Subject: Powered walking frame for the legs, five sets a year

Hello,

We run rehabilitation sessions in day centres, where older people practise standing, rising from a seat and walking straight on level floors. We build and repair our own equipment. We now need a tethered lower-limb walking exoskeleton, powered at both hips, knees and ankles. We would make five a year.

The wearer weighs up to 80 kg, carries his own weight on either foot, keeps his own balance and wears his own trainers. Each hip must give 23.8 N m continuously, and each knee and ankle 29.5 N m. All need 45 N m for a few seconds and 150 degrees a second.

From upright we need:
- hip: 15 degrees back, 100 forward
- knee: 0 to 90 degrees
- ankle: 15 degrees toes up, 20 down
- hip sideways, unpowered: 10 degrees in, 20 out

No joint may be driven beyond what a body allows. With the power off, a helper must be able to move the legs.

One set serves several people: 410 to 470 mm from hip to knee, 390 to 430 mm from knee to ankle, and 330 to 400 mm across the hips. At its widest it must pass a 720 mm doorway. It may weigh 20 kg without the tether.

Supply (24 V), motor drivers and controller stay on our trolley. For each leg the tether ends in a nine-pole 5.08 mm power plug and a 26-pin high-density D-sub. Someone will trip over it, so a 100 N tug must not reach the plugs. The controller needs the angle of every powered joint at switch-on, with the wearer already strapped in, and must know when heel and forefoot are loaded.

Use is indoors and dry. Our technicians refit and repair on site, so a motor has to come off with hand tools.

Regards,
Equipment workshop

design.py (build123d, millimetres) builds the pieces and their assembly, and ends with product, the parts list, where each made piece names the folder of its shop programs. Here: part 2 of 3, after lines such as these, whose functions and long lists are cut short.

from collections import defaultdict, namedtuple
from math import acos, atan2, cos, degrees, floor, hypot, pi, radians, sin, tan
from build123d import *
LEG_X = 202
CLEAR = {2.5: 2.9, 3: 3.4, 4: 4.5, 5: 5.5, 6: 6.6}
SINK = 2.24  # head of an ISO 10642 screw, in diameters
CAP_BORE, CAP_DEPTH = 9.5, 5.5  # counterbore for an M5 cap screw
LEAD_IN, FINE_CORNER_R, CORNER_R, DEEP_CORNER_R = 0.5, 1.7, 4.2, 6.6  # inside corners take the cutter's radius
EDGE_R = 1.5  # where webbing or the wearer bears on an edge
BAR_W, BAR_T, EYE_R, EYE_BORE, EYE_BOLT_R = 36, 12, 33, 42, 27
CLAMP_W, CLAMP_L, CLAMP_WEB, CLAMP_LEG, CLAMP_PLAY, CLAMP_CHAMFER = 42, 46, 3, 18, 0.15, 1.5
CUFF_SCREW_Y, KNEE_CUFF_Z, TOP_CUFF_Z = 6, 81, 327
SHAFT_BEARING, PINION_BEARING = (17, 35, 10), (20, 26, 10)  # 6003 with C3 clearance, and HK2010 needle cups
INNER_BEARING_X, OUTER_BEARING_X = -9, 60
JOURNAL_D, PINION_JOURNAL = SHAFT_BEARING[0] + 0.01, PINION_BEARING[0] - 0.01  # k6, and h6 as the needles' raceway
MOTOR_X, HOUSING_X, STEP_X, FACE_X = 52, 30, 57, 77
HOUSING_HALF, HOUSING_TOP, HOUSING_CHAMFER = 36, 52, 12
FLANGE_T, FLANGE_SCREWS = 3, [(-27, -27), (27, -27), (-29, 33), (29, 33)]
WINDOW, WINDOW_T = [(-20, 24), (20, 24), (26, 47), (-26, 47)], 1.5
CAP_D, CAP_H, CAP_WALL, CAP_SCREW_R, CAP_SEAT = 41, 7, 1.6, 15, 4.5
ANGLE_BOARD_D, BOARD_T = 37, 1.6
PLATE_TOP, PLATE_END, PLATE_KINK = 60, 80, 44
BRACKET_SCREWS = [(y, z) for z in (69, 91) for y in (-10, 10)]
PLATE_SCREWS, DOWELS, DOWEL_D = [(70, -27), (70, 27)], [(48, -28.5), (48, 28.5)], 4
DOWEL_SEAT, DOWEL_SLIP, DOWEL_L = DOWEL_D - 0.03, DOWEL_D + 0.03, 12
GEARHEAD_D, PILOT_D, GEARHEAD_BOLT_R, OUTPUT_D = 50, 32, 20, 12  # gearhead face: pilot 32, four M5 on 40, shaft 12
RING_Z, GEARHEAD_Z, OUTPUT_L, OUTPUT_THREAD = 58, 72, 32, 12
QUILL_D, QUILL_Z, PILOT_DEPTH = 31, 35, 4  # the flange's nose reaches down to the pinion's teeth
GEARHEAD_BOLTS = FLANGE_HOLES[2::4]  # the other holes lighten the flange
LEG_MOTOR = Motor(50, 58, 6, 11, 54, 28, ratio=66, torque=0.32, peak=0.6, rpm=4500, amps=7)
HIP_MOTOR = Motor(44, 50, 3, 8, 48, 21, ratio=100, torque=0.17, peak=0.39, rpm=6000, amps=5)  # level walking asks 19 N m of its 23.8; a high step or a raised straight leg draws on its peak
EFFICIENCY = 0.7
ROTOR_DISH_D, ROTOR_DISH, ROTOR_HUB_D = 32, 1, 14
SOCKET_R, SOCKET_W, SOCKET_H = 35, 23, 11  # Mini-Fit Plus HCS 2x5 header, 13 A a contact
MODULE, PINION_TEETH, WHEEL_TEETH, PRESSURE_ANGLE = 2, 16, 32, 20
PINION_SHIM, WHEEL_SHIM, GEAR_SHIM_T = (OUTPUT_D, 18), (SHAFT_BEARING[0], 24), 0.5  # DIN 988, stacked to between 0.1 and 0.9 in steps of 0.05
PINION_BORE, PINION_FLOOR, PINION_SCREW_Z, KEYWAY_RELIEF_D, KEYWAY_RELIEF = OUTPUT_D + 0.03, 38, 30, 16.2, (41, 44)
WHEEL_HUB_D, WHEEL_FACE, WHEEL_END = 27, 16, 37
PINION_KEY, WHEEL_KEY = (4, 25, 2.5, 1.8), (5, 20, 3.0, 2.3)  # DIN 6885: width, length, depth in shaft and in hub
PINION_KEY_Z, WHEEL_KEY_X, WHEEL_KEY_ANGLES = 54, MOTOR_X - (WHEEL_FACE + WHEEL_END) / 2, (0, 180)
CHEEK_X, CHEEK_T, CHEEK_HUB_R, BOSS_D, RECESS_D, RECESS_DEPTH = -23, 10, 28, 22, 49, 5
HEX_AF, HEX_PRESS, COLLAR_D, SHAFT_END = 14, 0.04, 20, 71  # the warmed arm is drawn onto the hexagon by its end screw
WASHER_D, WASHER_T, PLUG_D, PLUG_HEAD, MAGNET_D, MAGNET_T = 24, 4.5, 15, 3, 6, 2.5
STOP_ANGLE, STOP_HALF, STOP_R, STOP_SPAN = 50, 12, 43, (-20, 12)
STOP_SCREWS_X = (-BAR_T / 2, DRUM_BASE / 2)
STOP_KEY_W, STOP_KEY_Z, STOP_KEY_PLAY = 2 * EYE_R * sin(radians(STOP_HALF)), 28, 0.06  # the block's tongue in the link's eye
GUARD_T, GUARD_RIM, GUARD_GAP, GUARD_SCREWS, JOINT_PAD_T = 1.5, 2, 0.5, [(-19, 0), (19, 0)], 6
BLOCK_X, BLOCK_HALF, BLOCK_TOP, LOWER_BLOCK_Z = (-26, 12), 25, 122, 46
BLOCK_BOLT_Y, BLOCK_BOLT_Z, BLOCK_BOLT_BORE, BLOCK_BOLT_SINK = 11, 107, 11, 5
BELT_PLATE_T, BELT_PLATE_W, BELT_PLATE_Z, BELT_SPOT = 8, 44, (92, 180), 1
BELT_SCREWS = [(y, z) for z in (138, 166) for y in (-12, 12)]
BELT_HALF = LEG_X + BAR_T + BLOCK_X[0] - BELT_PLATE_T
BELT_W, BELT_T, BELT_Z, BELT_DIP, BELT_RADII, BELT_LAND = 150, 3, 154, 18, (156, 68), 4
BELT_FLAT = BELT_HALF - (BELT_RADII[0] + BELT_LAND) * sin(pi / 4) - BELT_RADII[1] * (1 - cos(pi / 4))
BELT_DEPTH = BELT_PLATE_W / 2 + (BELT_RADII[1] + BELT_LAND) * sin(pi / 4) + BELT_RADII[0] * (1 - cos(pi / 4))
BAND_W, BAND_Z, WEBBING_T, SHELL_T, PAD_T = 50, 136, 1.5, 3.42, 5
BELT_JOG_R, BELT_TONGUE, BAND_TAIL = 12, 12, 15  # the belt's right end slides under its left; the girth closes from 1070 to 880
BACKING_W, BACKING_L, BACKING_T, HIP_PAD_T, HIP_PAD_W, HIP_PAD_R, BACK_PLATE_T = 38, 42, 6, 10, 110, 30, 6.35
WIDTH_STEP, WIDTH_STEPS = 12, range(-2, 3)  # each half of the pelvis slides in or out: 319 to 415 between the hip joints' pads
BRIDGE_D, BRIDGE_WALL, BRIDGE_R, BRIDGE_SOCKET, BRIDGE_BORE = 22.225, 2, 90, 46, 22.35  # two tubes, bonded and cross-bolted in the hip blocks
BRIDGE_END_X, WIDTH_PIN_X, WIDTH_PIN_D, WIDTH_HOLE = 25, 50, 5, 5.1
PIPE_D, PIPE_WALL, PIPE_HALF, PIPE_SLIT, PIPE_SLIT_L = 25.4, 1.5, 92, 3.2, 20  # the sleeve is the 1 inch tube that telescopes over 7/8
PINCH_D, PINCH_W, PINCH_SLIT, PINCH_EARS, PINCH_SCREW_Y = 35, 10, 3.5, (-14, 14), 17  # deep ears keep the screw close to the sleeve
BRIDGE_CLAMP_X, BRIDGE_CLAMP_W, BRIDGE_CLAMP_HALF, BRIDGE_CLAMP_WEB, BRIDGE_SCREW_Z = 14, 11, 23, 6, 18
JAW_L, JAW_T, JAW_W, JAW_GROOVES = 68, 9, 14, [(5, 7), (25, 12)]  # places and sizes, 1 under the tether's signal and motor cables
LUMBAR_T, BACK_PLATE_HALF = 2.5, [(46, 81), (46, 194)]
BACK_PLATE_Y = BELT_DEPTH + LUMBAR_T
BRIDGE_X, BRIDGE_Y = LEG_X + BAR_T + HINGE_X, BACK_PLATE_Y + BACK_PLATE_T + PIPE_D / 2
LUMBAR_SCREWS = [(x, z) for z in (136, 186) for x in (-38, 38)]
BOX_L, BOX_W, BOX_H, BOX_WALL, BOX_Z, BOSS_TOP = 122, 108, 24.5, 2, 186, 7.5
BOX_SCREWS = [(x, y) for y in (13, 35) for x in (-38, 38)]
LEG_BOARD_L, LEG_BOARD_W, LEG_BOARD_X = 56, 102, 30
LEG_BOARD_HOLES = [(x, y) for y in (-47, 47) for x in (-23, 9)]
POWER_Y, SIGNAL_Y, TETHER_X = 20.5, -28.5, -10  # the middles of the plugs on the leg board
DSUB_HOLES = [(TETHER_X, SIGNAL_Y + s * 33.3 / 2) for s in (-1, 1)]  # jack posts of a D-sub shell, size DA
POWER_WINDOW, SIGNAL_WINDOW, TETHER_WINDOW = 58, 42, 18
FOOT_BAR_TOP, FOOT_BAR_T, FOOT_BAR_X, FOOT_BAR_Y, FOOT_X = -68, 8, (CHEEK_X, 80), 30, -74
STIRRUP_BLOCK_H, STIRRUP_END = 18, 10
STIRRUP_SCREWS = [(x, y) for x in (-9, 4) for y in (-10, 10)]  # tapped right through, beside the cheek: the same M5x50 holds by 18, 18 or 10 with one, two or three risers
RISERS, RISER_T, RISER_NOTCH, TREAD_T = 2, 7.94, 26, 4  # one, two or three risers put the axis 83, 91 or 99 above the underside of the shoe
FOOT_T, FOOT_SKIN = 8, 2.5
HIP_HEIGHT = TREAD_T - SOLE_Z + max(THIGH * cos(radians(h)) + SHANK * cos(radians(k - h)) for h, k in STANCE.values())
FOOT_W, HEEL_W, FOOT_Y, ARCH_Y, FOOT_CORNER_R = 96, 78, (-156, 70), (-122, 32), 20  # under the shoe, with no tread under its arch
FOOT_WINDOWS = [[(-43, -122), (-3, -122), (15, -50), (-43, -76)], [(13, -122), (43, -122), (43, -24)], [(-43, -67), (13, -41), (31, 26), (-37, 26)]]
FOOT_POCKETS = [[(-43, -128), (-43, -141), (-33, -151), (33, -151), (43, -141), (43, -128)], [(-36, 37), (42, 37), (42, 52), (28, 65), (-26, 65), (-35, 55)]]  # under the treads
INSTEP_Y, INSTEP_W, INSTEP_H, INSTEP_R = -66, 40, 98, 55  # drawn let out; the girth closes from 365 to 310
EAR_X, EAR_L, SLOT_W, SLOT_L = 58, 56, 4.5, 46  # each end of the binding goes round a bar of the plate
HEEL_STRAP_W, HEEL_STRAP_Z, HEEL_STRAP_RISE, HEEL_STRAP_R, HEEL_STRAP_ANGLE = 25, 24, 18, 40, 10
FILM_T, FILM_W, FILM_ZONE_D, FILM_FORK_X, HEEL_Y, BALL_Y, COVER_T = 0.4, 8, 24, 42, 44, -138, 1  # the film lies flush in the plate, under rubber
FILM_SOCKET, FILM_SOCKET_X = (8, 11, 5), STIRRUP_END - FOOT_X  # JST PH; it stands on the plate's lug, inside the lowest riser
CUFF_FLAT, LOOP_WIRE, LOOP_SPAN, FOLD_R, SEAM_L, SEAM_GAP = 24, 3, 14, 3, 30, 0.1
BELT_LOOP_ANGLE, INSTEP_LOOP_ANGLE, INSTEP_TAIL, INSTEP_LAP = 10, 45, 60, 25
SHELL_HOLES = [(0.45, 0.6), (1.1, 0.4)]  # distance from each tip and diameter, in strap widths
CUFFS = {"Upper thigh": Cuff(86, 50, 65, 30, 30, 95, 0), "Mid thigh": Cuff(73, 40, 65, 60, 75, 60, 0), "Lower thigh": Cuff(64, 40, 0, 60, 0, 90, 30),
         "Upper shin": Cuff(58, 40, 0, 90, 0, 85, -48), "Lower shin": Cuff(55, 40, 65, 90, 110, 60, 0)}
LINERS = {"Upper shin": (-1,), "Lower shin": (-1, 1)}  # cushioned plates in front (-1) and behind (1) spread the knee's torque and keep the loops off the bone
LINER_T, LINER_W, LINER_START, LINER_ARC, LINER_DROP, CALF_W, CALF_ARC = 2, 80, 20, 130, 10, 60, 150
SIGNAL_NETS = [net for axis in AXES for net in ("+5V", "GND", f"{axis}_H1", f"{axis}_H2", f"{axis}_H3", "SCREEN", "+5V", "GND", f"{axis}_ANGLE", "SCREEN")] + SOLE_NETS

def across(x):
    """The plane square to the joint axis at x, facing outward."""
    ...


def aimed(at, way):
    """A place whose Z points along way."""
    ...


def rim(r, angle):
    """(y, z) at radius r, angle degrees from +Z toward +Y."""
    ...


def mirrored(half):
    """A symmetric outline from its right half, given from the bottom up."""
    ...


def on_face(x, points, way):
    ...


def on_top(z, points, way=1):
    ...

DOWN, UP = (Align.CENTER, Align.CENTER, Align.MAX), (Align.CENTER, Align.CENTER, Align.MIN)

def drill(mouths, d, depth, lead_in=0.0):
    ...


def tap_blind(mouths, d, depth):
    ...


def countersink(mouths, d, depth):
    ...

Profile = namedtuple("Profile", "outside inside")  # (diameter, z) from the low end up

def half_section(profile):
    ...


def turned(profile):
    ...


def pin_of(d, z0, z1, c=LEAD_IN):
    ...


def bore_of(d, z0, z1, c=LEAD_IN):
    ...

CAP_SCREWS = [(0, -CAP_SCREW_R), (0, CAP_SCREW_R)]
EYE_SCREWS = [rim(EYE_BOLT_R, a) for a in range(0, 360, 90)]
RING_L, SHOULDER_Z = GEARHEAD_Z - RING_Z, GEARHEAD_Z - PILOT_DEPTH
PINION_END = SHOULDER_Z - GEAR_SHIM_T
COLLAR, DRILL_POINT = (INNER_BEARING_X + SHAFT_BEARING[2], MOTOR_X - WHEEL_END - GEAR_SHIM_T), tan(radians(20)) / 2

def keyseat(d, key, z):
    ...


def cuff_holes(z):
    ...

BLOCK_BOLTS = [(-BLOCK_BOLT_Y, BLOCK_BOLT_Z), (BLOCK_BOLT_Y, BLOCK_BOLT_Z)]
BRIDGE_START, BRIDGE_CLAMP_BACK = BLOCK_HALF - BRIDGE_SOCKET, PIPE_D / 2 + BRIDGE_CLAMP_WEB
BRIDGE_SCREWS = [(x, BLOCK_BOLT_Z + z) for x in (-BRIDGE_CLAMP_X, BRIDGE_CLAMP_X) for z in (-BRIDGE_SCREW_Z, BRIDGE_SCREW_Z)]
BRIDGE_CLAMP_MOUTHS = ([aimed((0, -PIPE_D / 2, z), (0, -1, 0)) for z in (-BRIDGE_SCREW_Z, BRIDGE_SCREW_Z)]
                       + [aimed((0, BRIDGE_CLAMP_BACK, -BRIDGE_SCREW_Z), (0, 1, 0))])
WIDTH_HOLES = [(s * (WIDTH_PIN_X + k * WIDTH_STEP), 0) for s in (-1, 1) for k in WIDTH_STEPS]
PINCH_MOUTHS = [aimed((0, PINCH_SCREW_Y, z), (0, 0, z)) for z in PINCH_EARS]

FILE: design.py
def make_bridge_tube():
    """From a hip block into the sleeve behind the wearer, which takes the two drives' opposite torques."""
    with BuildPart() as tube:
        with BuildLine() as path:
            FilletPolyline((BRIDGE_X, BRIDGE_START), (BRIDGE_X, BRIDGE_Y), (BRIDGE_END_X, BRIDGE_Y), radius=BRIDGE_R)
        with BuildSketch(Plane.XZ.offset(-BRIDGE_START)), Locations((BRIDGE_X, 0)):
            Circle(BRIDGE_D / 2)
            Circle(BRIDGE_D / 2 - BRIDGE_WALL, mode=Mode.SUBTRACT)
        sweep(path=path.wire())
        chamfer(tube.faces().sort_by(Axis.X)[0].outer_wire().edges(), LEAD_IN)
        chamfer(tube.faces().sort_by(Axis.Y)[0].outer_wire().edges(), LEAD_IN)
        drill(on_face(BRIDGE_X + BRIDGE_D, [(y, 0) for y, z in BLOCK_BOLTS], 1), CLEAR[6], 2 * BRIDGE_D)
        drill(on_top(BRIDGE_D, [(WIDTH_PIN_X, BRIDGE_Y)]), WIDTH_HOLE, 2 * BRIDGE_D)
    return tube.part


def make_bridge_sleeve():
    """A pin sets each tube in one of five holes, and a collar pinches the slit end onto it."""
    with BuildPart() as sleeve:
        with BuildSketch(across(0)):
            Circle(PIPE_D / 2)
            Circle(PIPE_D / 2 - PIPE_WALL, mode=Mode.SUBTRACT)
        extrude(amount=PIPE_HALF, both=True)
        with BuildSketch(Plane.XZ), Locations((-PIPE_HALF, 0), (PIPE_HALF, 0)):
            SlotOverall(2 * PIPE_SLIT_L, PIPE_SLIT)
        extrude(amount=-PIPE_D, mode=Mode.SUBTRACT)
        drill(on_top(PIPE_D, WIDTH_HOLES), WIDTH_HOLE, 2 * PIPE_D)
    return sleeve.part


def make_pinch_collar():
    with BuildPart() as collar:
        with BuildSketch(across(0)) as outline:
            Circle(PINCH_D / 2)
            with Locations((0, PINCH_EARS[0])):
                Rectangle(PINCH_SCREW_Y + PINCH_W / 2, PINCH_EARS[1] - PINCH_EARS[0], align=(Align.MIN, Align.MIN))
            fillet(outline.vertices().group_by(Axis.X)[0], CORNER_R)
            fillet(outline.vertices().group_by(Axis.X)[-1], FINE_CORNER_R)
            Circle(PIPE_D / 2 + 0.04, mode=Mode.SUBTRACT)
            Rectangle(PINCH_D, PINCH_SLIT, align=(Align.MIN, Align.CENTER), mode=Mode.SUBTRACT)
        extrude(amount=PINCH_W / 2, both=True)
        drill(PINCH_MOUTHS[:1], CLEAR[5], -PINCH_EARS[0])
        drill(PINCH_MOUTHS[1:], 5, PINCH_EARS[1])
    return collar.part


def make_bridge_clamp():
    """Bonded to the sleeve, which must stay round, and screwed to the back plate. Its back carries the tether's jaws."""
    foot, back, half = -PIPE_D / 2, BRIDGE_CLAMP_BACK, BRIDGE_CLAMP_HALF
    with BuildPart() as clamp:
        with BuildSketch(across(0)) as outline:
            Polygon((foot, -half), (back, -half), (back, half), (foot, half), align=None)
            fillet(outline.vertices().group_by(Axis.X)[-1].sort_by(Axis.Y)[-1], 17)
            with Locations((-PIPE_D / 2, 0)):
                SlotOverall(2 * PIPE_D, PIPE_D + CLAMP_PLAY, mode=Mode.SUBTRACT)
        extrude(amount=BRIDGE_CLAMP_W / 2, both=True)
        tap_blind(BRIDGE_CLAMP_MOUTHS, 5, 11)
    return clamp.part


def make_tether_jaw():
    """Two of these grip the tether's four cables below their angled plugs, so that a pull goes into the bridge."""
    with BuildPart() as jaw:
        with BuildSketch():
            RectangleRounded(JAW_L, JAW_T, EDGE_R, align=(Align.CENTER, Align.MIN))
        extrude(amount=JAW_W / 2, both=True)
        for x, d in JAW_GROOVES:
            for way in (-1, 1):
                drill(on_top(way * JAW_W / 2, [(-x, 0), (x, 0)], way), d, JAW_W, LEAD_IN)
        drill([aimed((x, JAW_T, 0), (0, 1, 0)) for x in (-BRIDGE_CLAMP_X, BRIDGE_CLAMP_X)], CLEAR[5], JAW_T)
    return jaw.part


def make_back_plate():
    """Clamped to the sleeve, it carries the belt and the junction box. Both hips' torque bends it when the wearer rises."""
    with BuildPart() as plate:
        with BuildSketch() as outline:
            Polygon(*mirrored(BACK_PLATE_HALF), align=None)
            fillet(outline.vertices(), 6)
            with Locations((0, BLOCK_BOLT_Z - 5)):
                SlotOverall(32, 11, rotation=90, mode=Mode.SUBTRACT)
        extrude(amount=BACK_PLATE_T)
        countersink(on_top(BACK_PLATE_T, BRIDGE_SCREWS), 5, BACK_PLATE_T)
        drill(on_top(BACK_PLATE_T, LUMBAR_SCREWS + [(x, BOX_Z - y) for x, y in BOX_SCREWS]), 4, BACK_PLATE_T)
    return plate.part


BOX_POSTS = [(s * (LEG_BOARD_X + x), s * y) for s in (1, -1) for x, y in LEG_BOARD_HOLES]
PLUGS_L = POWER_Y - SIGNAL_Y + (POWER_WINDOW + SIGNAL_WINDOW) / 2


def make_junction_box():
    with BuildPart() as box:
        with BuildSketch():
            RectangleRounded(BOX_L, BOX_W, 4)
        extrude(amount=BOX_H)
        offset(amount=-BOX_WALL, openings=box.faces().sort_by(Axis.Z)[-1])
        with Locations(*BOX_POSTS):
            Cylinder(3.5, BOSS_TOP, align=UP)
        drill(on_top(BOSS_TOP, BOX_POSTS), 2.2, BOSS_TOP)
        drill(on_top(BOX_WALL, BOX_SCREWS), CLEAR[4], BOX_WALL)
        with Locations(*[(s * BOX_L / 2, 0, BOSS_TOP - 2) for s in (1, -1)]):
            Box(2 * BOX_WALL, PLUGS_L, BOX_H, align=UP, mode=Mode.SUBTRACT)  # a leg's two plugs go in here
    return box.part


def make_junction_lid():
    post = BOX_H - BOSS_TOP - BOARD_T
    with BuildPart() as lid:
        with BuildSketch():
            RectangleRounded(BOX_L, BOX_W, 4)
            with Locations(*[(s * (LEG_BOARD_X + TETHER_X), 0) for s in (1, -1)]):
                RectangleRounded(TETHER_WINDOW, PLUGS_L, 1, mode=Mode.SUBTRACT)  # the tether's plugs, 15 and 16 thick, stand in here
        extrude(amount=BOX_WALL)
        with Locations(*BOX_POSTS):
            Cylinder(3.25, post, align=DOWN)
        drill(on_top(BOX_WALL, BOX_POSTS), CLEAR[3], BOX_WALL + post)
    return lid.part


def make_leg_board():
    with BuildPart() as board:
        Box(LEG_BOARD_L, LEG_BOARD_W, BOARD_T, align=UP)
        drill(on_top(BOARD_T, LEG_BOARD_HOLES + DSUB_HOLES), 3.2, BOARD_T)
    return board.part


# Foot

def make_foot_bar():
    """Reaches out under the drive, 28 clear of the floor."""
    with BuildPart() as bar:
        with BuildSketch(), Locations((sum(FOOT_BAR_X) / 2, 0)):
            RectangleRounded(FOOT_BAR_X[1] - FOOT_BAR_X[0], BAR_W, CORNER_R)
        extrude(amount=-FOOT_BAR_T)
        with BuildSketch(Plane.XY.offset(-FOOT_BAR_T)), Locations(((STIRRUP_END + FOOT_BAR_X[1]) / 2, 0)):
            RectangleRounded(FOOT_BAR_X[1] - STIRRUP_END - 6, BAR_W - 6, CORNER_R)  # lightening pocket
        extrude(amount=FOOT_BAR_T - 2, mode=Mode.SUBTRACT)
        drill(on_top(0, STIRRUP_SCREWS), CLEAR[5], FOOT_BAR_T)
    return bar.part


def make_ankle_riser():
    """The notch houses the sole sensor's socket."""
    with BuildPart() as riser:
        with BuildSketch():
            with Locations(((CHEEK_X + STIRRUP_END) / 2, 0)):
                RectangleRounded(STIRRUP_END - CHEEK_X, BAR_W, CORNER_R)
            with Locations((STIRRUP_END, 0)):
                SlotOverall(2 * RISER_NOTCH, FILM_SOCKET[1] + 0.6, mode=Mode.SUBTRACT)
        extrude(amount=RISER_T)
        drill(on_top(RISER_T, STIRRUP_SCREWS), CLEAR[5], RISER_T)
    return riser.part


def sole_end(way, inset=0):
    """The sole behind (1) or in front of (-1) the arch."""
    with BuildSketch() as sole:
        Polygon(*mirrored([(FOOT_W / 2, FOOT_Y[0]), (FOOT_W / 2, INSTEP_Y), (HEEL_W / 2, FOOT_Y[1])]), align=None)
        fillet(sole.vertices(), FOOT_CORNER_R)
        if inset:
            offset(amount=-inset)
        with Locations((0, ARCH_Y[way > 0] + way * FOOT_W)):
            Rectangle(2 * FOOT_W, 2 * FOOT_W, mode=Mode.INTERSECT)
    return sole.sketch


def film_outline(z, grow=0):
    fork = Vector(FILM_FORK_X, FOOT_BAR_Y)
    with BuildSketch(Plane.XY.offset(z)) as film:
        with Locations((0, HEEL_Y), (0, BALL_Y)):
            Circle(FILM_ZONE_D / 2 + grow)
        for end in (Vector(0, HEEL_Y), Vector(0, BALL_Y), Vector(FILM_SOCKET_X - FILM_W / 2 - 1, FOOT_BAR_Y)):
            SlotCenterPoint((fork + end) / 2, end, FILM_W + 2 * grow)
    return film.sketch


def foot_screws(side):
    return [(side * (x - FOOT_X), FOOT_BAR_Y + y) for x, y in STIRRUP_SCREWS]


def make_foot_plate(side):
    """A frame whose spine widens from the ball to the lug under the stirrup, as the ankle's torque bends it more."""
    lug, front, rear = STIRRUP_END - FOOT_X + 2, FOOT_BAR_Y - BAR_W / 2 - 4, FOOT_BAR_Y + BAR_W / 2 + 2
    fore = [(FOOT_W / 2, FOOT_Y[0]), (FOOT_W / 2, INSTEP_Y - INSTEP_W), (EAR_X, INSTEP_Y - EAR_L / 2), (EAR_X, INSTEP_Y + EAR_L / 2)]
    with BuildPart() as plate:
        with BuildSketch() as outline:
            Polygon(*fore, (lug, front), (lug, rear), (EAR_X, rear), (HEEL_W / 2, FOOT_Y[1]), (-HEEL_W / 2, FOOT_Y[1]), (2 - FOOT_W / 2, INSTEP_Y + INSTEP_W),
                    *[(-x, y) for x, y in reversed(fore)], align=None)
            fillet([v for v in outline.vertices() if v.Y in FOOT_Y], FOOT_CORNER_R)
            fillet([v for v in outline.vertices() if INSTEP_Y - INSTEP_W <= v.Y <= rear], DEEP_CORNER_R)
            with Locations((0, INSTEP_Y)), GridLocations(2 * (INSTEP_R - WEBBING_T) - SLOT_W, 0, 2, 1):
                SlotOverall(SLOT_L, SLOT_W, rotation=90, mode=Mode.SUBTRACT)
        extrude(amount=FOOT_T)
        fillet(plate.edges().filter_by(Plane.XY), EDGE_R)
        for shapes, depth in ((FOOT_WINDOWS, FOOT_T), (FOOT_POCKETS, FOOT_T - FOOT_SKIN)):
            with BuildSketch() as openings:
                for corners in shapes:
                    Polygon(*corners, align=None)
                fillet(openings.vertices(), DEEP_CORNER_R)
            extrude(amount=depth, mode=Mode.SUBTRACT)
        extrude(film_outline(FOOT_T, 0.5), -FILM_T, mode=Mode.SUBTRACT)
        if side < 0:
            mirror(about=Plane.YZ, mode=Mode.REPLACE)
        countersink(on_top(0, foot_screws(side), -1), 5, FOOT_T)
    return plate.part


def make_sole_cover():
    """Over heel and ball, and along the film as far as the riser. The right foot takes it upside down."""
    with BuildPart() as cover:
        with BuildSketch():
            add([sole_end(1, EDGE_R), sole_end(-1, EDGE_R), film_outline(0, 3)])
            with Locations((CHEEK_X - FOOT_X - 0.3, FOOT_BAR_Y)):
                Rectangle(FOOT_W, BAR_W, align=(Align.MIN, Align.CENTER), mode=Mode.SUBTRACT)
        extrude(amount=COVER_T)
    return cover.part


def make_tread(way):
    with BuildPart() as tread:
        extrude(sole_end(way), TREAD_T)
    return tread.part


# Belt, straps and shells: strips that stand on edge along Z and run anticlockwise.
# A leg is (length on the outer face, degrees turned, height of the middle line at its start, middle and end); a hole is (distance along, z, diameter).
Strip = namedtuple("Strip", "start heading legs thick width holes", defaults=[()])
Leg = namedtuple("Leg", "length turn lift", defaults=[0, (0, 0, 0)])


def bend(r, turn, lift=(0, 0, 0)):
    return Leg(r * radians(abs(turn)), turn, lift)


def station(strip, distance):
    """The place on a strip's outer face: X along it, Y into its thickness."""
    place = Pos(*strip.start) * Rot(0, 0, strip.heading)
    for leg in strip.legs:
        run = min(distance, leg.length)
        a = radians(leg.turn) * run / leg.length
        place *= Pos(run * sin(a) / a, run * (1 - cos(a)) / a) * Rot(0, 0, degrees(a)) if abs(a) > 1e-9 else Pos(run, 0)
        distance -= run
    return place


def lift_at(leg, share):
    start, middle, end = leg.lift
    return start + (end - start) * share + (middle - (start + end) / 2) * 4 * share * (1 - share)


def strip_solid(strip):
    with BuildPart() as piece:
        done = 0
        for leg in strip.legs:
            count = 12 if leg.turn and len(set(leg.lift)) > 1 else 1
            places = [station(strip, done + leg.length * k / count) * Pos(0, strip.thick / 2, lift_at(leg, k / count)) for k in range(count + 1)]
            sections = [Face.make_rect(strip.thick, strip.width, Plane(place * Plane.YZ.location)) for place in places]
            if count > 1:
                loft(sections)
            elif leg.turn:
                centre = (station(strip, done) * Pos(0, leg.length / radians(leg.turn))).position
                revolve(sections[0], Axis(centre, (0, 0, leg.turn)), abs(leg.turn))
            else:
                extrude(sections[0], leg.length)
            done += leg.length
        for distance, z, d in strip.holes:
            drill([station(strip, distance) * Pos(0, -1, z) * Rot(90, 0, 0)], d, strip.thick + 2)
    return piece.part


def cuff_punching(distance, d):
    return [(distance + s * CUFF_SCREW_Y, 0, d) for s in (-1, 1)]


def length_of(legs):
    return sum(leg.length for leg in legs)


def strip_through(at, heading, before, after, thick, width, holes=()):
    """A strip given by the place where the legs before end and the legs after begin; holes count from there."""
    start = Pos(*at) * Rot(0, 0, heading) * station(Strip((0, 0), 0, before, thick, width), length_of(before)).inverse()
    return Strip(tuple(start.position)[:2], heading - sum(leg.turn for leg in before), before + after, thick, width, [(length_of(before) + run, z, d) for run, z, d in holes])


# Every closure: one end is sewn round a steel loop. The other, of loop-faced webbing, runs through it, is pulled back, and holds on itself by the hook tape on its tail.
TURN_BACK, CLOSURE_T = bend(LOOP_WIRE / 2, -180), 2 * WEBBING_T + LOOP_WIRE


def sewn_eye(r, turn):
    """Round the loop's bar and down onto the strap, whose radius is r, ending so many degrees behind the bar."""
    corner = lambda a, b, opposite: degrees(acos((a * a + b * b - opposite * opposite) / (2 * a * b)))
    bar, fold, apart = r + LOOP_WIRE / 2, r + SEAM_GAP + FOLD_R, LOOP_WIRE / 2 + FOLD_R
    spread, rise = corner(fold, bar, apart), corner(fold, apart, bar)
    return [bend(LOOP_WIRE / 2, -180 - rise - spread), bend(FOLD_R, rise), bend(r + SEAM_GAP, spread - turn)]


def loop_half(r0, r1):
    """Half the angle between the loop's bars, where they lie on webbing of these radii."""
    a, b = r0 + LOOP_WIRE / 2, r1 + LOOP_WIRE / 2
    return degrees(acos((a * a + b * b - LOOP_SPAN ** 2) / (2 * a * b))) / 2


def loop_place(centre, r0, r1, angle):
    first, second = (Vector(*centre) + Vector(r + LOOP_WIRE / 2, 0).rotate(Axis.Z, angle + s * loop_half(r0, r1)) for r, s in ((r0, -1), (r1, 1)))
    return Plane((first + second) / 2, x_dir=second - first, z_dir=(0, 0, 1)).location


def cuff_strap(cuff, side=1):
    """From the loop past the link and round the back, ending under the tab. The straps beside the knee sweep away from its hollow."""
    front = sewn_eye(cuff.r, degrees(SEAM_L / cuff.r))[::-1] + [bend(cuff.r, 180 - cuff.tab_front - loop_half(cuff.r + WEBBING_T, cuff.r))]
    back = [Leg(CUFF_FLAT), bend(cuff.r, 180, (0, side * cuff.lift, 0)), Leg(CUFF_FLAT)] + [bend(cuff.r, degrees(SEAM_L / cuff.r))] * (not cuff.tab_back)
    return strip_through((0, -CUFF_FLAT / 2), 90, front, back, WEBBING_T, cuff.width, cuff_punching(CUFF_FLAT / 2, CLEAR[4]))


def cuff_lining(cuff, inset, thick, hole, windows=()):
    r = cuff.r - inset
    front, back = bend(r, cuff.shell_front), bend(r, cuff.shell_back)
    holes = [(root + way * (arm.length - tip * cuff.width), 0, d * cuff.width) for arm, root, way in ((front, 0, -1), (back, CUFF_FLAT, 1))
             for tip, d in windows if arm.length > 1.6 * tip * cuff.width]
    return strip_through((-inset, -CUFF_FLAT / 2), 90, [front], [Leg(CUFF_FLAT)] + [back] * bool(cuff.shell_back), thick, cuff.width, cuff_punching(CUFF_FLAT / 2, hole) + holes)


def arc_strip(r, turn, thick, width, lift=(0, 0, 0)):
    """Round the origin, with its middle on +X."""
    return Strip(rim(r, 90 + turn / 2), 90 - turn / 2, [bend(r, turn, lift)], thick, width)


def calf_cushion(cuff):
    """Sewn inside the strap, whose sweep it follows."""
    end = cuff.lift * (1 - (CALF_ARC / 180) ** 2)
    return arc_strip(cuff.r - WEBBING_T - SEAM_GAP, CALF_ARC, PAD_T, CALF_W, (end, cuff.lift, end))


def cuff_tab(cuff):
    r = cuff.r + WEBBING_T
    reach = cuff.tab_front - loop_half(r, cuff.r)
    legs = [Leg(CUFF_FLAT), bend(r, reach), TURN_BACK, bend(r + LOOP_WIRE, -reach), Leg(CUFF_FLAT)]
    return strip_through((-cuff.r - r, CUFF_FLAT / 2), -90, [bend(r, cuff.tab_back)] * bool(cuff.tab_back), legs, WEBBING_T, cuff.width)


def cuff_hooks(cuff):
    r = cuff.r + WEBBING_T + LOOP_WIRE
    return Strip((-cuff.r - r, CUFF_FLAT / 2), -90, [Leg(CUFF_FLAT), bend(r, 45)], LOOP_WIRE, cuff.width)


def knee_band():
    """A V over the kneecap, hung from the lower thigh strap."""
    r, first = CUFFS["Lower thigh"].r + CLOSURE_T + WEBBING_T, 4
    legs = [bend(r, 112, (-17, -44, -66)), Leg(2, 0, (-66, -66, -66)), bend(56, 66, (-66, -46, -17))]
    return Strip((-r * cos(radians(first)), -CUFF_FLAT / 2 - r * sin(radians(first))), first - 90, legs, WEBBING_T, 38)


def belt_corner(grow=0, lifts=((0, 0, 0), (0, 0, 0))):
    return [bend(BELT_RADII[0] + grow, 45, lifts[0]), Leg(BELT_LAND, 0, lifts[0][2:] * 3), bend(BELT_RADII[1] + grow, 45, lifts[1])]


def belt():
    """Two rows of holes at each side follow the width of the pelvis."""
    low, level = -BELT_DIP, (-BELT_DIP,) * 3
    half = [*belt_corner(0, ((low, low + 4, low + 14), (low + 14, -3, 0))), Leg(BELT_PLATE_W), *belt_corner()[::-1]]
    legs = half + [Leg(2 * BELT_FLAT)] + [leg._replace(lift=leg.lift[::-1]) for leg in reversed(half)]
    side, whole, row = length_of(half[:3]) + BELT_PLATE_W / 2, length_of(legs), sorted({(y + k * WIDTH_STEP, z) for y, z in BELT_SCREWS for k in WIDTH_STEPS})
    holes = [(at + y, z - BELT_Z, CLEAR[5]) for at in (side, whole - side) for y, z in row] + [(whole / 2 + x, z - BELT_Z, CLEAR[4]) for x, z in LUMBAR_SCREWS]
    lap = Leg(2 * BELT_FLAT - BELT_JOG_R, 0, level)
    tongue = [bend(BELT_JOG_R, 30, level), bend(BELT_JOG_R, -30, level), lap, bend(BELT_RADII[0] - BELT_T, BELT_TONGUE, level)]
    return strip_through((BELT_FLAT, -BELT_DEPTH), 0, [lap], legs + tongue, BELT_T, BELT_W, holes)


def hip_pad():
    """Lies over the backing plate and runs out onto the belt before and behind it."""
    r = BELT_RADII[1] - BELT_T
    lean = acos(1 - BACKING_T / (r - HIP_PAD_R))
    half, end = BELT_PLATE_W / 2 + (r - HIP_PAD_R) * sin(lean), [bend(HIP_PAD_R, degrees(lean)), bend(r, 45 - degrees(lean))]
    return strip_through((BELT_HALF - BELT_T - BACKING_T, -half), 90, end[::-1], [Leg(2 * half), *end, Leg(BELT_LAND), bend(BELT_RADII[0] - BELT_T, 15)], HIP_PAD_T, HIP_PAD_W)


def belt_panel(grow, thick, width, hole, turn=25):
    r = BELT_RADII[0] + grow
    start = (BELT_FLAT + r * sin(radians(turn)), BELT_DEPTH - BELT_RADII[0] + r * cos(radians(turn)))
    legs = [bend(r, turn), Leg(2 * BELT_FLAT), bend(r, turn)]
    return Strip(start, 180 - turn, legs, thick, width, [(legs[0].length + BELT_FLAT + x, z - BELT_Z, hole) for x, z in LUMBAR_SCREWS])


BAND_R, BAND_Y = BELT_RADII[0] + WEBBING_T, -BELT_DEPTH - WEBBING_T
BAND_END = [Leg(BELT_LAND), bend(BELT_RADII[1] + WEBBING_T, 24)]


def belt_band():
    """Sewn to the belt's right half; it crosses the opening and draws the belt shut."""
    reach = BELT_LOOP_ANGLE - loop_half(BAND_R, BAND_R)
    legs = [Leg(2 * BELT_FLAT), bend(BAND_R, reach), TURN_BACK, bend(BAND_R + LOOP_WIRE, -reach), Leg(2 * BELT_FLAT), bend(BAND_R + LOOP_WIRE, -BAND_TAIL)]
    return strip_through((-BELT_FLAT, BAND_Y), 0, BAND_END[::-1] + [bend(BAND_R, 45)], legs, WEBBING_T, BAND_W)

def belt_strap():
    start = BELT_LOOP_ANGLE + loop_half(BAND_R, BAND_R)
    at = (BELT_FLAT + BAND_R * sin(radians(start)), BAND_Y + BAND_R * (1 - cos(radians(start))))
    return strip_through(at, start, sewn_eye(BAND_R, degrees(SEAM_L / BAND_R))[::-1], [bend(BAND_R, 45 - start)] + BAND_END, WEBBING_T, BAND_W)


# A root of the binding comes down outside the plate's bar and back up through the slot; it laps itself by 60 and is box-stitched there.
LAP_R, WRAP_R = INSTEP_R - 2 * WEBBING_T - SEAM_GAP, EDGE_R + SEAM_GAP + WEBBING_T
LAP_END = (LAP_R * cos(radians(INSTEP_LAP)), INSTEP_H - INSTEP_R + LAP_R * sin(radians(INSTEP_LAP)))
INSTEP_BARS = [INSTEP_LOOP_ANGLE + s * loop_half(INSTEP_R, INSTEP_R) for s in (-1, 1)]


def instep_root():
    side, step = INSTEP_H - INSTEP_R + EDGE_R, EAR_X + SEAM_GAP + WEBBING_T - INSTEP_R
    flank, tangents = FOOT_T - 2 * EDGE_R, 2 * WRAP_R * tan(pi / 8)
    wrap = [bend(WRAP_R, 90), Leg(EAR_X - INSTEP_R + WEBBING_T - 2 * EDGE_R), bend(WRAP_R, 90), Leg(flank)]
    return [bend(LAP_R, -INSTEP_LAP), Leg(side + flank), *wrap, bend(WRAP_R, 45), Leg(step / sin(pi / 4) - tangents), bend(WRAP_R, -45), Leg(side - step - tangents)]


def instep_tab():
    """Holds the loop on the outer side of the shoe."""
    legs = instep_root() + [bend(INSTEP_R, INSTEP_BARS[0])] + sewn_eye(INSTEP_R, INSTEP_BARS[0]) + [Leg(SEAM_L)]
    return Strip(LAP_END, INSTEP_LAP - 90, legs, WEBBING_T, INSTEP_W)


def instep_strap():
    legs = [bend(INSTEP_R + LOOP_WIRE, -INSTEP_TAIL), TURN_BACK, bend(INSTEP_R, 180 - INSTEP_BARS[1])] + instep_root()[::-1]
    return strip_through((-LAP_END[0], LAP_END[1]), 90 - INSTEP_LAP, legs, [], WEBBING_T, INSTEP_W)


def instep_hooks():
    r, end = INSTEP_R + LOOP_WIRE, INSTEP_BARS[1] + INSTEP_TAIL
    return strip_through((r * cos(radians(end)), INSTEP_H - INSTEP_R + r * sin(radians(end))), 90 + end, [bend(r, INSTEP_TAIL - 10)], [], LOOP_WIRE, INSTEP_W)


def heel_strap():
    """Sewn inside both roots of the instep binding; the shoe's heel stands against it, over the plate's rear edge."""
    x, a, rise = LAP_R, radians(HEEL_STRAP_ANGLE), HEEL_STRAP_RISE
    slant = (x - HEEL_STRAP_R) / sin(a)
    side = [Leg(FOOT_Y[1] - HEEL_STRAP_R - slant * cos(a) - INSTEP_Y + INSTEP_W / 2), bend(HEEL_STRAP_R, HEEL_STRAP_ANGLE), Leg(slant)]
    legs = side + [bend(HEEL_STRAP_R, 180 - 2 * HEEL_STRAP_ANGLE, (0, rise, 0))] + side[::-1]
    return Strip((x, INSTEP_Y - INSTEP_W / 2), 90, legs, WEBBING_T, HEEL_STRAP_W)


STRIPS = {"Belt": belt(), "Belt band": belt_band(), "Belt strap": belt_strap(),
          "Belt hook tape": strip_through((-BELT_FLAT, BAND_Y - LOOP_WIRE), 0, [bend(BAND_R + LOOP_WIRE, BAND_TAIL)], [Leg(2 * BELT_FLAT)], LOOP_WIRE, BAND_W),
          "Lumbar shell": belt_panel(LUMBAR_T, LUMBAR_T, 84, CLEAR[4]), "Lumbar pad": belt_panel(-BELT_T, PAD_T, 130, 11),
          "Hip pad": hip_pad(), "Calf cushion": calf_cushion(CUFFS["Upper shin"]),
          "Knee band": knee_band(), "Instep strap": instep_strap(), "Instep tab": instep_tab(), "Instep hook tape": instep_hooks(), "Heel strap": heel_strap()}
for name, cuff in CUFFS.items():
    STRIPS[f"{name} shell"] = cuff_lining(cuff, WEBBING_T, SHELL_T, CLEAR[4], SHELL_HOLES)
    padded = cuff._replace(shell_front=LINER_START, shell_back=LINER_START * bool(cuff.shell_back)) if name in LINERS else cuff
    STRIPS[f"{name} pad"] = cuff_lining(padded, WEBBING_T + SHELL_T, PAD_T, 8.5)
    STRIPS[f"{name} tab"] = cuff_tab(cuff)
    STRIPS[f"{name} hook tape"] = cuff_hooks(cuff)
    for hand, side in ((" left", 1), (" right", -1)) if cuff.lift else (("", 1),):
        STRIPS[f"{name} strap{hand}"] = cuff_strap(cuff, side)
for name in LINERS:
    STRIPS[f"{name} liner"] = arc_strip(CUFFS[name].r - WEBBING_T - SHELL_T, LINER_ARC, LINER_T, LINER_W)
    STRIPS[f"{name} cushion"] = arc_strip(CUFFS[name].r - WEBBING_T - SHELL_T - LINER_T, LINER_ARC, PAD_T, LINER_W + 2 * PAD_T)


def make_strip(name):
    return strip_solid(STRIPS[name])


# Bought parts

def make_gearhead(motor):
    with BuildPart() as case:
        revolve(half_section(Profile(pin_of(PILOT_D - 0.04, -3, 0)[:2] + [(PILOT_D - 0.04, 0), (GEARHEAD_D, 0), (GEARHEAD_D, motor.gear_l)],
                                     [(15.1, -3), (15.1, 16), (41, 16), (41, motor.gear_l)])), Axis.Z)
        drill(on_top(0, GEARHEAD_BOLTS, -1), 5, 13)
    return case.part


def make_gearhead_shaft(motor):
    shoulder = SHOULDER_Z - GEARHEAD_Z
    with BuildPart() as shaft:
        revolve(half_section(Profile(pin_of(OUTPUT_D, -OUTPUT_L, 0)[:2] + [(OUTPUT_D, shoulder), (15, shoulder), (15, 16.1), (38, 16.1), (38, motor.gear_l - 0.5)], [])), Axis.Z)
        extrude(keyseat(OUTPUT_D, PINION_KEY, PINION_KEY_Z - GEARHEAD_Z), PINION_KEY[2], mode=Mode.SUBTRACT)
        drill(on_top(-OUTPUT_L, [(0, 0)], -1), 4, OUTPUT_THREAD)
    return shaft.part


def make_motor_plate(motor):
    return turned(Profile(pin_of(motor.flange_d, 0, motor.flange_l), bore_of(6.1, 0, motor.flange_l, 0)))


def make_stator(motor):
    with BuildPart() as stator:
        Cylinder(motor.flange_d / 2 - 0.5, motor.stator_l, align=UP)
        Cylinder(motor.rotor_d / 2 - 5, motor.stator_l + motor.rotor_l - 3.1, align=UP)
        with Locations((0, 0, motor.stator_l)):
            Box(SOCKET_R, SOCKET_W, SOCKET_H, align=(Align.MIN, Align.CENTER, Align.MAX))
        drill(on_top(0, [(0, 0)]), motor.flange_d, SOCKET_H)
        drill(on_top(0, [(0, 0)], -1), 6.1, motor.stator_l + motor.rotor_l)
    return stator.part


def make_rotor(motor):
    top = motor.stator_l + motor.rotor_l
    with BuildPart() as rotor:
        with Locations((0, 0, top)):
            Cylinder(motor.rotor_d / 2, motor.rotor_l - 1, align=DOWN)
        fillet(rotor.edges().sort_by(Axis.Z)[-1], 2)
        drill(on_top(motor.stator_l, [(0, 0)], -1), motor.rotor_d - 9, motor.rotor_l - 3)
        drill(on_top(top, [(0, 0)]), ROTOR_DISH_D, ROTOR_DISH, LEAD_IN)
        with Locations((0, 0, top)):
            Cylinder(ROTOR_HUB_D / 2, ROTOR_DISH, align=DOWN)
            Cylinder(3, top + motor.flange_l, align=DOWN)
    return rotor.part


def make_bearing_ring(bearing, outer):
    bore, outside, width = bearing
    race = bore + 0.32 * (outside - bore)
    return turned(Profile(pin_of(outside, 0, width, 0.3), bore_of(race + 0.1, 0, width, 0)) if outer else Profile(bore_of(race, 0, width, 0), bore_of(bore, 0, width, 0)))


def make_needle_bearing():
    bore, outside, width = PINION_BEARING
    return turned(Profile(pin_of(outside, 0, width), bore_of(bore + 0.03, 0, width, 0)))


def make_gear_shim(bore, outside):
    return turned(Profile(bore_of(outside, 0, GEAR_SHIM_T, 0), bore_of(bore + 0.1, 0, GEAR_SHIM_T, 0)))


def make_dowel(relieved=False):
    """The relieved pin locates across the line of the two dowels only."""
    with BuildPart() as dowel:
        revolve(half_section(Profile(pin_of(DOWEL_D, 0, DOWEL_L, 0.4), [])), Axis.Z)
        if relieved:
            with BuildSketch(Plane.XY.offset(DOWEL_L / 2)):
                Circle(DOWEL_D)
                Polygon((2.8, 0), (0, 1.7), (-2.8, 0), (0, -1.7), align=None, mode=Mode.SUBTRACT)
            extrude(amount=DOWEL_L / 2, mode=Mode.SUBTRACT)
    return dowel.part


def make_key(key):
    with BuildPart() as piece:
        with BuildSketch(Plane((0, 0, 0), x_dir=(0, 0, 1), z_dir=(1, 0, 0))):
            SlotOverall(key[1], key[0])
        extrude(amount=key[0])
    return piece.part


def make_screw(name):
    """Named as "Cap screw M5x16"; the origin is on the face that bears."""
    kind, size = name.split()[0], name.split()[-1]
    d, length = map(float, size.lstrip("M").split("x"))
    shank = [(0.76 * d, -length), (d, 0.12 * d - length)]
    key = {2.5: 1.5, 2.9: 2, 3: 2, 4: 2.5, 5: 3, 6: 4}[d]
    if kind == "Cap":
        across_head, key = {2.5: (4.5, 2), 4: (7, 3), 5: (8.5, 4), 6: (10, 5)}[d]
        head = [(d, 0), (across_head, 0), (across_head, 0.9 * d), (0.9 * across_head, d)]
    elif kind == "Button":
        across_head = min(1.9 * d, 10.5)
        head = [(d, 0), (across_head, 0), (across_head, 0.08 * d), (0.88 * across_head, 0.26 * d), (0.7 * across_head, 0.43 * d), (0.48 * across_head, 0.55 * d)]
    elif kind == "Countersunk":
        head = [(d, (d - SINK * d) / 2), (SINK * d, 0)]
    else:
        shank, head = [(0.6, -length), (d, 0.8 * d - length)], [(d, 0), (5.5, 0), (5.5, 1.4), (3.6, 2.4)]
    with BuildPart() as screw:
        revolve(half_section(Profile(shank + head, [])), Axis.Z)
        with BuildSketch(Plane.XY.offset(head[-1][1])):
            RegularPolygon(key / 2, 6, major_radius=False)
        extrude(amount=-0.45 * d, mode=Mode.SUBTRACT)
    return screw.part


def make_clip(groove, outside, thick):
    with BuildPart() as clip:
        with BuildSketch():
            Circle(outside / 2)
            Circle(groove / 2, mode=Mode.SUBTRACT)
            Rectangle(outside / 2, 0.82 * groove, align=(Align.MIN, Align.CENTER), mode=Mode.SUBTRACT)
        extrude(amount=thick)
    return clip.part


WIDTH_GROOVE = (PIPE_D + 0.05, PIPE_D + 0.8)  # for a DIN 6799 clip of 4


def make_width_pin():
    groove = [(WIDTH_PIN_D, WIDTH_GROOVE[0]), *bore_of(4, *WIDTH_GROOVE, 0), (WIDTH_PIN_D, WIDTH_GROOVE[1])]
    return turned(Profile(pin_of(8, -1.6, 0)[:2] + [(8, 0), (WIDTH_PIN_D, 0)] + groove + pin_of(WIDTH_PIN_D, 0, 30)[2:], []))


SADDLE_H, SADDLE_SEAT, SADDLE_REACH = 5, 2, 10


def make_cable_saddle():
    with BuildPart() as saddle:
        Box(SADDLE_REACH, 8, SADDLE_SEAT, align=UP)
        drill(on_top(SADDLE_SEAT, [(0, 0)]), CLEAR[3], SADDLE_SEAT)
        with Locations((-SADDLE_REACH, 0)):
            Box(SADDLE_REACH, 8, SADDLE_H, align=UP)
            Box(6, 8, SADDLE_H - SADDLE_SEAT, align=UP, mode=Mode.SUBTRACT)
    return saddle.part


def make_strap_loop(width):
    with BuildPart() as loop:
        with BuildSketch(Plane.XZ, mode=Mode.PRIVATE) as ring:
            RectangleRounded(LOOP_SPAN, width + LOOP_WIRE + 0.2, 1.8)
        with BuildSketch(), Locations((LOOP_SPAN / 2, 0)):
            Circle(LOOP_WIRE / 2 - 0.05)
        sweep(path=ring.sketch.wire())
    return loop.part


def make_sole_sensor(side):
    with BuildPart() as sensor:
        extrude(film_outline(0), -FILM_T)
        with Locations((FILM_SOCKET_X, FOOT_BAR_Y)):
            Box(*FILM_SOCKET, align=(Align.MAX, Align.CENTER, Align.MIN))
        if side < 0:
            mirror(about=Plane.YZ, mode=Mode.REPLACE)
    return sensor.part


if __name__ == "__main__":
    places, bodies = defaultdict(list), defaultdict(list, pelvis=[])
    joins, joints, couples, stops, drives, tools, harnesses = [], [], [], [], [], [], []
    OUT, IN, TOP, UNDER, BACK, FRONT = (1, 0, 0), (-1, 0, 0), (0, 0, 1), (0, 0, -1), (0, 1, 0), (0, -1, 0)
    ALONG_AXIS = Plane((0, 0, 0), x_dir=TOP, z_dir=OUT).location

    def point(frame, *at):
        return list((frame * Pos(*at)).position)

    def way(frame, direction):
        return list(((frame * Pos(*direction)).position - frame.position).normalized())

    def copy(piece, body, place):
        places[piece].append(place)
        bodies[body].append(f"{piece}-{len(places[piece])}")
        return bodies[body][-1]

    def put(steps, names, frame=None, direction=None, travel=30):
        steps.append({"put": names, **({"from": way(frame, direction), "travel": travel} if direction else {})})

    def fit(steps, piece, body, place, direction=None, travel=30):
        """One copy, brought in along a direction of its own."""
        put(steps, [name := copy(piece, body, place)], place, direction, travel)
        return name

    def fit_group(steps, name, inner, frame=None, direction=None, travel=30):
        steps.append({"group": name, "steps": inner})
        put(steps, ["@" + name], frame, direction, travel)

    def fasten(steps, screw, body, frame, mouths):
        put(steps, [copy(screw, body, frame * mouth) for mouth in mouths], frame * mouths[0], TOP, float(screw.split("x")[-1]) + 2)

    def fit_bearing(steps, fixed, turning, place, direction, seat, travel):
        outer, inner = copy("Bearing 6003 outer", fixed, place), copy("Bearing 6003 inner", turning, place)
        put(steps, [outer, inner], place, direction, travel)
        joins.append([outer, seat, "press"])
        return inner

    def joint_module(name, case, fixed, turning, angle, rear, bar, arm, size, socket_angle):
        """One driven joint with its link and arm. The output stands turned by angle in the case; rear is the sign of Y behind the leg."""
        output, motor = case * Rot(angle, 0, 0), HIP_MOTOR if size == "Hip" else LEG_MOTOR
        pinion_body, rotor_body, ratio = f"{name} pinion", f"{name} rotor", WHEEL_TEETH / PINION_TEETH
        on_shaft = lambda x, frame=output: frame * Pos(x, 0, 0) * ALONG_AXIS
        on_motor = lambda z, turn=0: case * Pos(MOTOR_X, 0, z) * Rot(0, 0, turn)
        steps, shaft_steps, drum_steps, quill_steps, drive_steps = [], [], [], [], []

        housing = fit(steps, "Gear housing", fixed, case)
        outer_ring = fit_bearing(steps, fixed, turning, on_shaft(OUTER_BEARING_X), UNDER, housing, 45)
        shaft = fit(shaft_steps, "Cross shaft", turning, on_shaft(0))
        fit(shaft_steps, "Wheel shim", turning, on_shaft(COLLAR[1]), TOP, 60)
        for turn in WHEEL_KEY_ANGLES:
            fit(shaft_steps, "Wheel key", turning, on_shaft(WHEEL_KEY_X) * Rot(0, 0, turn) * Pos(JOURNAL_D / 2 - WHEEL_KEY[2], 0), OUT, 10)
        wheel = fit(shaft_steps, "Bevel wheel", turning, on_shaft(MOTOR_X) * Rot(180, 0, 0), UNDER, 60)
        fit(shaft_steps, "Shaft spacer", turning, on_shaft(MOTOR_X - WHEEL_FACE), TOP, 40)
        plug = fit(shaft_steps, "Magnet plug", turning, on_shaft(SHAFT_END), TOP, 12)
        magnet = fit(shaft_steps, "Magnet", turning, on_shaft(SHAFT_END + PLUG_HEAD - MAGNET_T), TOP, 6)
        fit_group(steps, f"{name} shaft", shaft_steps, case, IN, 60)
        drum = fit(drum_steps, "Bearing drum", fixed, case)
        inner_ring = fit_bearing(drum_steps, fixed, turning, on_shaft(INNER_BEARING_X), TOP, drum, 45)
        fit_group(steps, f"{name} drum", drum_steps, case, IN, 60)
        fasten(steps, "Cap screw M4x12", fixed, case, on_face(HOUSING_X - FLANGE_T, FLANGE_SCREWS, -1))
        dowels = [fit(steps, pin, fixed, case * Pos(x, y, HOUSING_TOP - DOWEL_L / 2), TOP, 10) for pin, (x, y) in zip(("Dowel", "Diamond pin"), DOWELS)]
        fit(steps, bar, fixed, case, IN)
        fasten(steps, "Cap screw M5x14", fixed, case, on_face(CAP_DEPTH - BAR_T, EYE_SCREWS, -1))

        mesh, stator_z = ratio * angle + 180 / PINION_TEETH - 90, GEARHEAD_Z + motor.gear_l + motor.flange_l
        unit = [copy(f"{size} gearhead", fixed, on_motor(GEARHEAD_Z)), copy(f"{size} gearhead shaft", pinion_body, on_motor(GEARHEAD_Z, mesh)),
                copy(f"{size} motor plate", fixed, on_motor(GEARHEAD_Z + motor.gear_l)), copy(f"{size} motor stator", fixed, on_motor(stator_z, socket_angle)),
                copy(f"{size} motor rotor", rotor_body, on_motor(stator_z))]
        put(drive_steps, unit)
        fit(drive_steps, "Pinion shim", pinion_body, on_motor(PINION_END, mesh), UNDER, 35)
        fit(drive_steps, "Pinion key", pinion_body, on_motor(PINION_KEY_Z, mesh) * Pos(OUTPUT_D / 2 - PINION_KEY[2], 0), OUT, 25)
        flange = fit(quill_steps, "Motor flange", fixed, on_motor(RING_Z))
        cups = [fit(quill_steps, "Needle bearing", fixed, on_motor(z), end, 20) for z, end in ((QUILL_Z, UNDER), (SHOULDER_Z - PINION_BEARING[2], TOP))]
        fit_group(drive_steps, f"{name} flange", quill_steps, case, UNDER, 45)
        bracket = fit(drive_steps, "Motor bracket", fixed, case, UNDER, 70)
        fasten(drive_steps, "Cap screw M5x30", fixed, on_motor(0), on_top(HOUSING_TOP, GEARHEAD_BOLTS, -1))
        pinion = fit(drive_steps, "Bevel pinion", pinion_body, on_motor(0, mesh), UNDER, 40)
        fasten(drive_steps, "Cap screw M4x20", pinion_body, on_motor(0, mesh), on_top(PINION_SCREW_Z, [(0, 0)], -1))
        fit_group(steps, f"{name} drive", drive_steps, case, TOP, 35)
        fasten(steps, "Cap screw M4x16", fixed, case, on_top(PLATE_TOP, PLATE_SCREWS))
        fit(steps, "Bracket shim", fixed, case * across(0).location, OUT, 45)
        fasten(steps, "Cap screw M5x14", fixed, case, on_face(CAP_DEPTH - BAR_T, BRACKET_SCREWS, -1))

        window = fit(steps, "Gear window", fixed, case * across(FACE_X - WINDOW_T).location, TOP, 10)
        face = case * across(FACE_X).location * Rot(0, 0, 90 - 90 * rear)
        board = fit(steps, "Angle board", fixed, face, TOP, 10)  # zeroed through its socket to read 180 degrees at mid travel, so the output's jump lies 115 or more beyond the stops
        fit(steps, "Sensor cap", fixed, face, TOP, 10)
        fasten(steps, "Cap screw M2.5x10", fixed, face, on_top(CAP_SEAT, CAP_SCREWS))
        lever = fit(steps, arm, turning, output, IN, 40)
        fit(steps, "End washer", turning, output * aimed((CHEEK_X, 0, 0), IN), TOP, 10)
        fasten(steps, "Countersunk screw M6x20", turning, output, on_face(CHEEK_X - WASHER_T, [(0, 0)], -1))
        stop_angle = STOP_ANGLE * (-rear if size == "Hip" else rear)
        stop_place = case * Rot(stop_angle, 0, 0)
        stop = fit(steps, f"Hip stop {name.split()[0]}" if size == "Hip" else "Stop block", fixed, stop_place, TOP, 25)  # a last resort: the controller slows the joint to rest over the last 10 degrees
        for screw, x in zip(("Cap screw M5x16", "Cap screw M5x12"), STOP_SCREWS_X):
            fasten(steps, screw, fixed, stop_place, on_top(STOP_R - CAP_DEPTH, [(x, 0)]))
        fasten(steps, "Button screw M5x6", fixed, case * Rot(-stop_angle, 0, 0), on_top(STOP_KEY_Z, [(STOP_SCREWS_X[0], 0)]))  # locked in for good: it bars the other leg's notch
        guard_place = output * across(CHEEK_X - GUARD_T).location
        guard = fit(steps, "Knee guard" if "knee" in name else "Joint guard", turning, guard_place, UNDER, 15)
        fasten(steps, "Button screw M3x6", turning, guard_place, on_top(0, GUARD_SCREWS, -1))
        pad = fit(steps, "Joint pad", turning, guard_place * Pos(0, 0, -JOINT_PAD_T), UNDER, 10)

        joins.extend([[outer_ring, shaft, "press"], [inner_ring, shaft, "press"], [lever, shaft, "press"], [plug, shaft, "glue"], [magnet, plug, "glue"], [window, housing, "glue"],
                      [pad, guard, "glue"], *[[cup, flange, "press"] for cup in cups], *[[dowel, housing, "press"] for dowel in dowels]])
        joints.extend({"name": body, "type": "hinge", "on": fixed, "moves": body, "at": point(on_motor(z), 0, 0, 0), "axis": way(case, TOP)}
                      for body, z in ((pinion_body, PINION_END), (rotor_body, stator_z)))
        sense = -rear if "ankle" in name or size == "Hip" else rear
        couples.extend([{"follows": pinion_body, "drive": name, "ratio": sense * ratio, "between": [pinion, wheel]},
                        {"follows": rotor_body, "drive": pinion_body, "ratio": motor.ratio, "between": [unit[4], unit[1]], "unit": True}])
        total = ratio * motor.ratio
        drives.append({"joint": name, "by": unit[3:], "rated": floor(10 * motor.torque * total * EFFICIENCY) / 10, "peak": floor(motor.peak * total * EFFICIENCY),
                       "speed": floor(6 * motor.rpm / total), "brake": False})
        socket = on_motor(stator_z + motor.stator_l - SOCKET_H / 2, socket_angle)
        plug_end = {"on": unit[3], "by": "Mini-Fit 2x5", "at": point(socket, SOCKET_R, 0, 0), "out": way(socket, OUT), "row": way(socket, BACK), "amps": 13}
        return {"steps": steps, "arm": lever, "stop": stop, "housing": housing, "bracket": bracket, "motor": plug_end, "amps": motor.amps, "sensor": {"board": board, "ref": "J1"}}

    def fit_closure(steps, body, place, eye, loop, loop_at, tail, hooks):
        """The loop, the strap in whose sewn eye it is captive, and the one that runs through it with its hook tape."""
        ring, sewn, pulled, tape = copy(loop, body, place * loop_at), copy(eye, body, place), copy(tail, body, place), copy(hooks, body, place)
        put(steps, [ring], place, TOP if steps else None, 60)
        steps.extend({"put": [strap], "in_place": "threaded"} for strap in (sewn, pulled))
        put(steps, [tape], place, TOP, 60)
        joins.append([tape, pulled, "sew"])
        return sewn, pulled

    def fit_cuff(steps, name, hand, body, seat):
        """Strap, shell and pad, screwed to the link from inside. The right leg takes them upside down."""
        cuff, place, sewn = CUFFS[name], seat * Rot(0 if hand == "left" else 180, 0, 0), []
        strap, tab = fit_closure(sewn, body, place, f"{name} strap" + f" {hand}" * bool(cuff.lift), f"Strap loop {cuff.width}",
                                 loop_place((-cuff.r, -CUFF_FLAT / 2), cuff.r + WEBBING_T, cuff.r, 180 + cuff.tab_front), f"{name} tab", f"{name} hook tape")
        shell = fit(sewn, f"{name} shell", body, place, (-1, 0 if cuff.shell_back else 0.3, 0), 8)
        fit_group(steps, f"{hand} {name.lower()} cuff", sewn, place, IN, 10)
        fasten(steps, "Button screw M4x25" if name == "Lower thigh" else "Button screw M4x12", body, place, on_face(-WEBBING_T - SHELL_T, cuff_holes(0), -1))
        pad = fit(steps, f"{name} pad", body, place, (-1, 0, 0), 15)
        joins.extend([[tab, strap, "sew"], [pad, shell, "glue"]])  # the tab's root is sewn to the strap's rear end; the cuff opens at the loop
        rear = 1 if hand == "left" else -1
        facing = lambda end, angle: seat * Pos(-cuff.r, rear * end * CUFF_FLAT / 2, -LINER_DROP) * Rot(0, 0, rear * end * angle)
        for end in LINERS.get(name, ()):
            liner, cushion = (fit(steps, f"{name} {layer}", body, facing(end, LINER_START + LINER_ARC / 2), IN, 10) for layer in ("liner", "cushion"))
            joins.extend([[liner, shell, "glue"], [cushion, liner, "glue"]])
        if name == "Upper shin":
            joins.append([fit(steps, "Calf cushion", body, facing(1, 90), IN, 10), strap, "sew"])
        return strap

    def fit_saddle(steps, body, frame, x, z, rear, stand_off, lug=TOP):
        """A tie saddle on a bar's rear edge. Gives the hold."""
        place = frame * Plane((x, rear * BAR_W / 2, z), x_dir=lug, z_dir=(0, rear, 0)).location
        saddle = fit(steps, "Cable saddle", body, place, TOP, 10)
        fasten(steps, "Button screw M3x6", body, place, on_top(SADDLE_SEAT, [(0, 0)]))
        return {"tie": saddle, "at": point(place, -SADDLE_REACH, 0, SADDLE_H + stand_off), "along": way(place, OUT)}

    def screened_cable(first, end, pins):
        """From the signal plug's pins after first; the last pin takes the screen's drain wire."""
        nets, count = [net + ">ANGLE" * net.endswith("ANGLE") for net in SIGNAL_NETS[first:]], len(pins) - 1
        colours = ["red", "black", "white", "green", "blue"][:count] + ["grey"]
        return {"kind": f"{count}x0.08 screened robot cable", "d": {3: 2.6, 5: 3}[count], "from": "signal", "to": end,
                "cores": [[net, str(first + k), str(pin), colour, 0.02] for k, (net, pin, colour) in enumerate(zip(nets, pins, colours), 1)]}

    # Pelvis
    order, pelvis = [], Pos(0, 0, HIP_HEIGHT)
    back = pelvis * Plane.XZ.offset(-BACK_PLATE_Y - BACK_PLATE_T).location
    fit(order, "Back plate", "pelvis", back)
    spine = pelvis * Pos(0, BRIDGE_Y, BLOCK_BOLT_Z)
    sleeve = fit(order, "Bridge sleeve", "pelvis", spine, BACK)
    for x in (-BRIDGE_CLAMP_X, BRIDGE_CLAMP_X):
        joins.append([fit(order, "Bridge clamp", "pelvis", spine * Pos(x, 0), BACK), sleeve, "glue"])
    fasten(order, "Countersunk screw M5x16", "pelvis", back, on_top(BACK_PLATE_T, BRIDGE_SCREWS))
    for s in (1, -1):
        end, index = spine * Pos(s * (PIPE_HALF - PINCH_W / 2), 0), spine * Pos(s * WIDTH_PIN_X, 0, -PIPE_D / 2)
        collar = fit(order, "Pinch collar", "pelvis", end, (s, 0, 0), 15)
        tube = fit(order, "Bridge tube", "pelvis", pelvis * Pos(0, 0, BLOCK_BOLT_Z) * Rot(0, 90 - 90 * s, 0), OUT, 75)
        fit(order, "Width pin", "pelvis", index, UNDER, 35)
        fit(order, "Width clip", "pelvis", index * Pos(0, 0, WIDTH_GROOVE[0]) * Rot(0, 0, -90), IN, 10)
        fasten(order, "Cap screw M5x25", "pelvis", end, PINCH_MOUTHS[:1])  # tightened to 5 N m
        joins += [[collar, sleeve, "clamp"], [sleeve, tube, "clamp"]]
    fit(order, "Lumbar shell", "pelvis", pelvis * Pos(0, 0, BELT_Z), FRONT)
    fit(order, "Belt", "pelvis", pelvis * Pos(0, 0, BELT_Z), FRONT)
    fasten(order, "Button screw M4x10", "pelvis", back, on_top(BACK_PLATE_T + LUMBAR_T + BELT_T, LUMBAR_SCREWS))
    fit(order, "Lumbar pad", "pelvis", pelvis * Pos(0, 0, BELT_Z), FRONT)
    fit_closure(steps := [], "pelvis", pelvis * Pos(0, 0, BAND_Z), "Belt strap", "Strap loop 50",
                loop_place((BELT_FLAT, BAND_Y + BAND_R), BAND_R, BAND_R, BELT_LOOP_ANGLE - 90), "Belt band", "Belt hook tape")
    fit_group(order, "belt closure", steps, pelvis, FRONT)
    joins += [[f"{name}-1", "Belt-1", "sew"] for name in ("Lumbar pad", "Belt strap", "Belt band")]  # no seam crosses the opening
    for number, (hand, turn) in enumerate((("left", 0), ("right", 180)), 1):
        side = pelvis * Rot(0, 0, turn)
        fit(order, "Belt plate", "pelvis", side * Pos(BELT_HALF, 0), TOP, 140)
        fit(order, "Backing plate", "pelvis", side * Rot(0, 0, 180) * across(BELT_T - BELT_HALF).location, TOP)
        fasten(order, "Button screw M5x16", "pelvis", side, on_face(BELT_HALF + BELT_PLATE_T - BELT_SPOT, BELT_SCREWS, 1))
        joins.append([fit(order, "Hip pad", "pelvis", pelvis * Pos(0, 0, BELT_Z) * Rot(0, turn, 0), (-1, -0.3, 0)), "Belt-1", "glue"])  # by its rear end, so that it lifts when the width is set
        put(order, [block := copy(f"Hip block {hand}", "pelvis", side * Pos(LEG_X + BAR_T, 0))], pelvis, FRONT, 55)
        fasten(order, "Cap screw M6x40", "pelvis", side, on_face(LEG_X + BAR_T + BLOCK_X[1] - BLOCK_BOLT_SINK, BLOCK_BOLTS, 1))
        joins.append([block, f"Bridge tube-{number}", "glue"])
    box = pelvis * Pos(0, BACK_PLATE_Y + BACK_PLATE_T, BOX_Z) * Rot(-90, 0, 0)
    fit(order, "Junction box", "pelvis", box, TOP)
    fasten(order, "Button screw M4x6", "pelvis", box, on_top(BOX_WALL, BOX_SCREWS))
    for turn in (0, 180):
        fit(order, "Leg board", "pelvis", box * Rot(0, 0, turn) * Pos(LEG_BOARD_X, 0, BOSS_TOP), TOP)
    fit(order, "Junction lid", "pelvis", box * Pos(0, 0, BOX_H), TOP)
    fasten(order, "Tapping screw 2.9x25", "pelvis", box, on_top(BOX_H + BOX_WALL, BOX_POSTS))
    grip = spine * Pos(0, BRIDGE_CLAMP_BACK + JAW_T, -BRIDGE_SCREW_Z)
    for turn, direction in ((180, FRONT), (0, BACK)):
        fit(order, "Tether jaw", "pelvis", grip * Rot(0, 0, turn), direction)
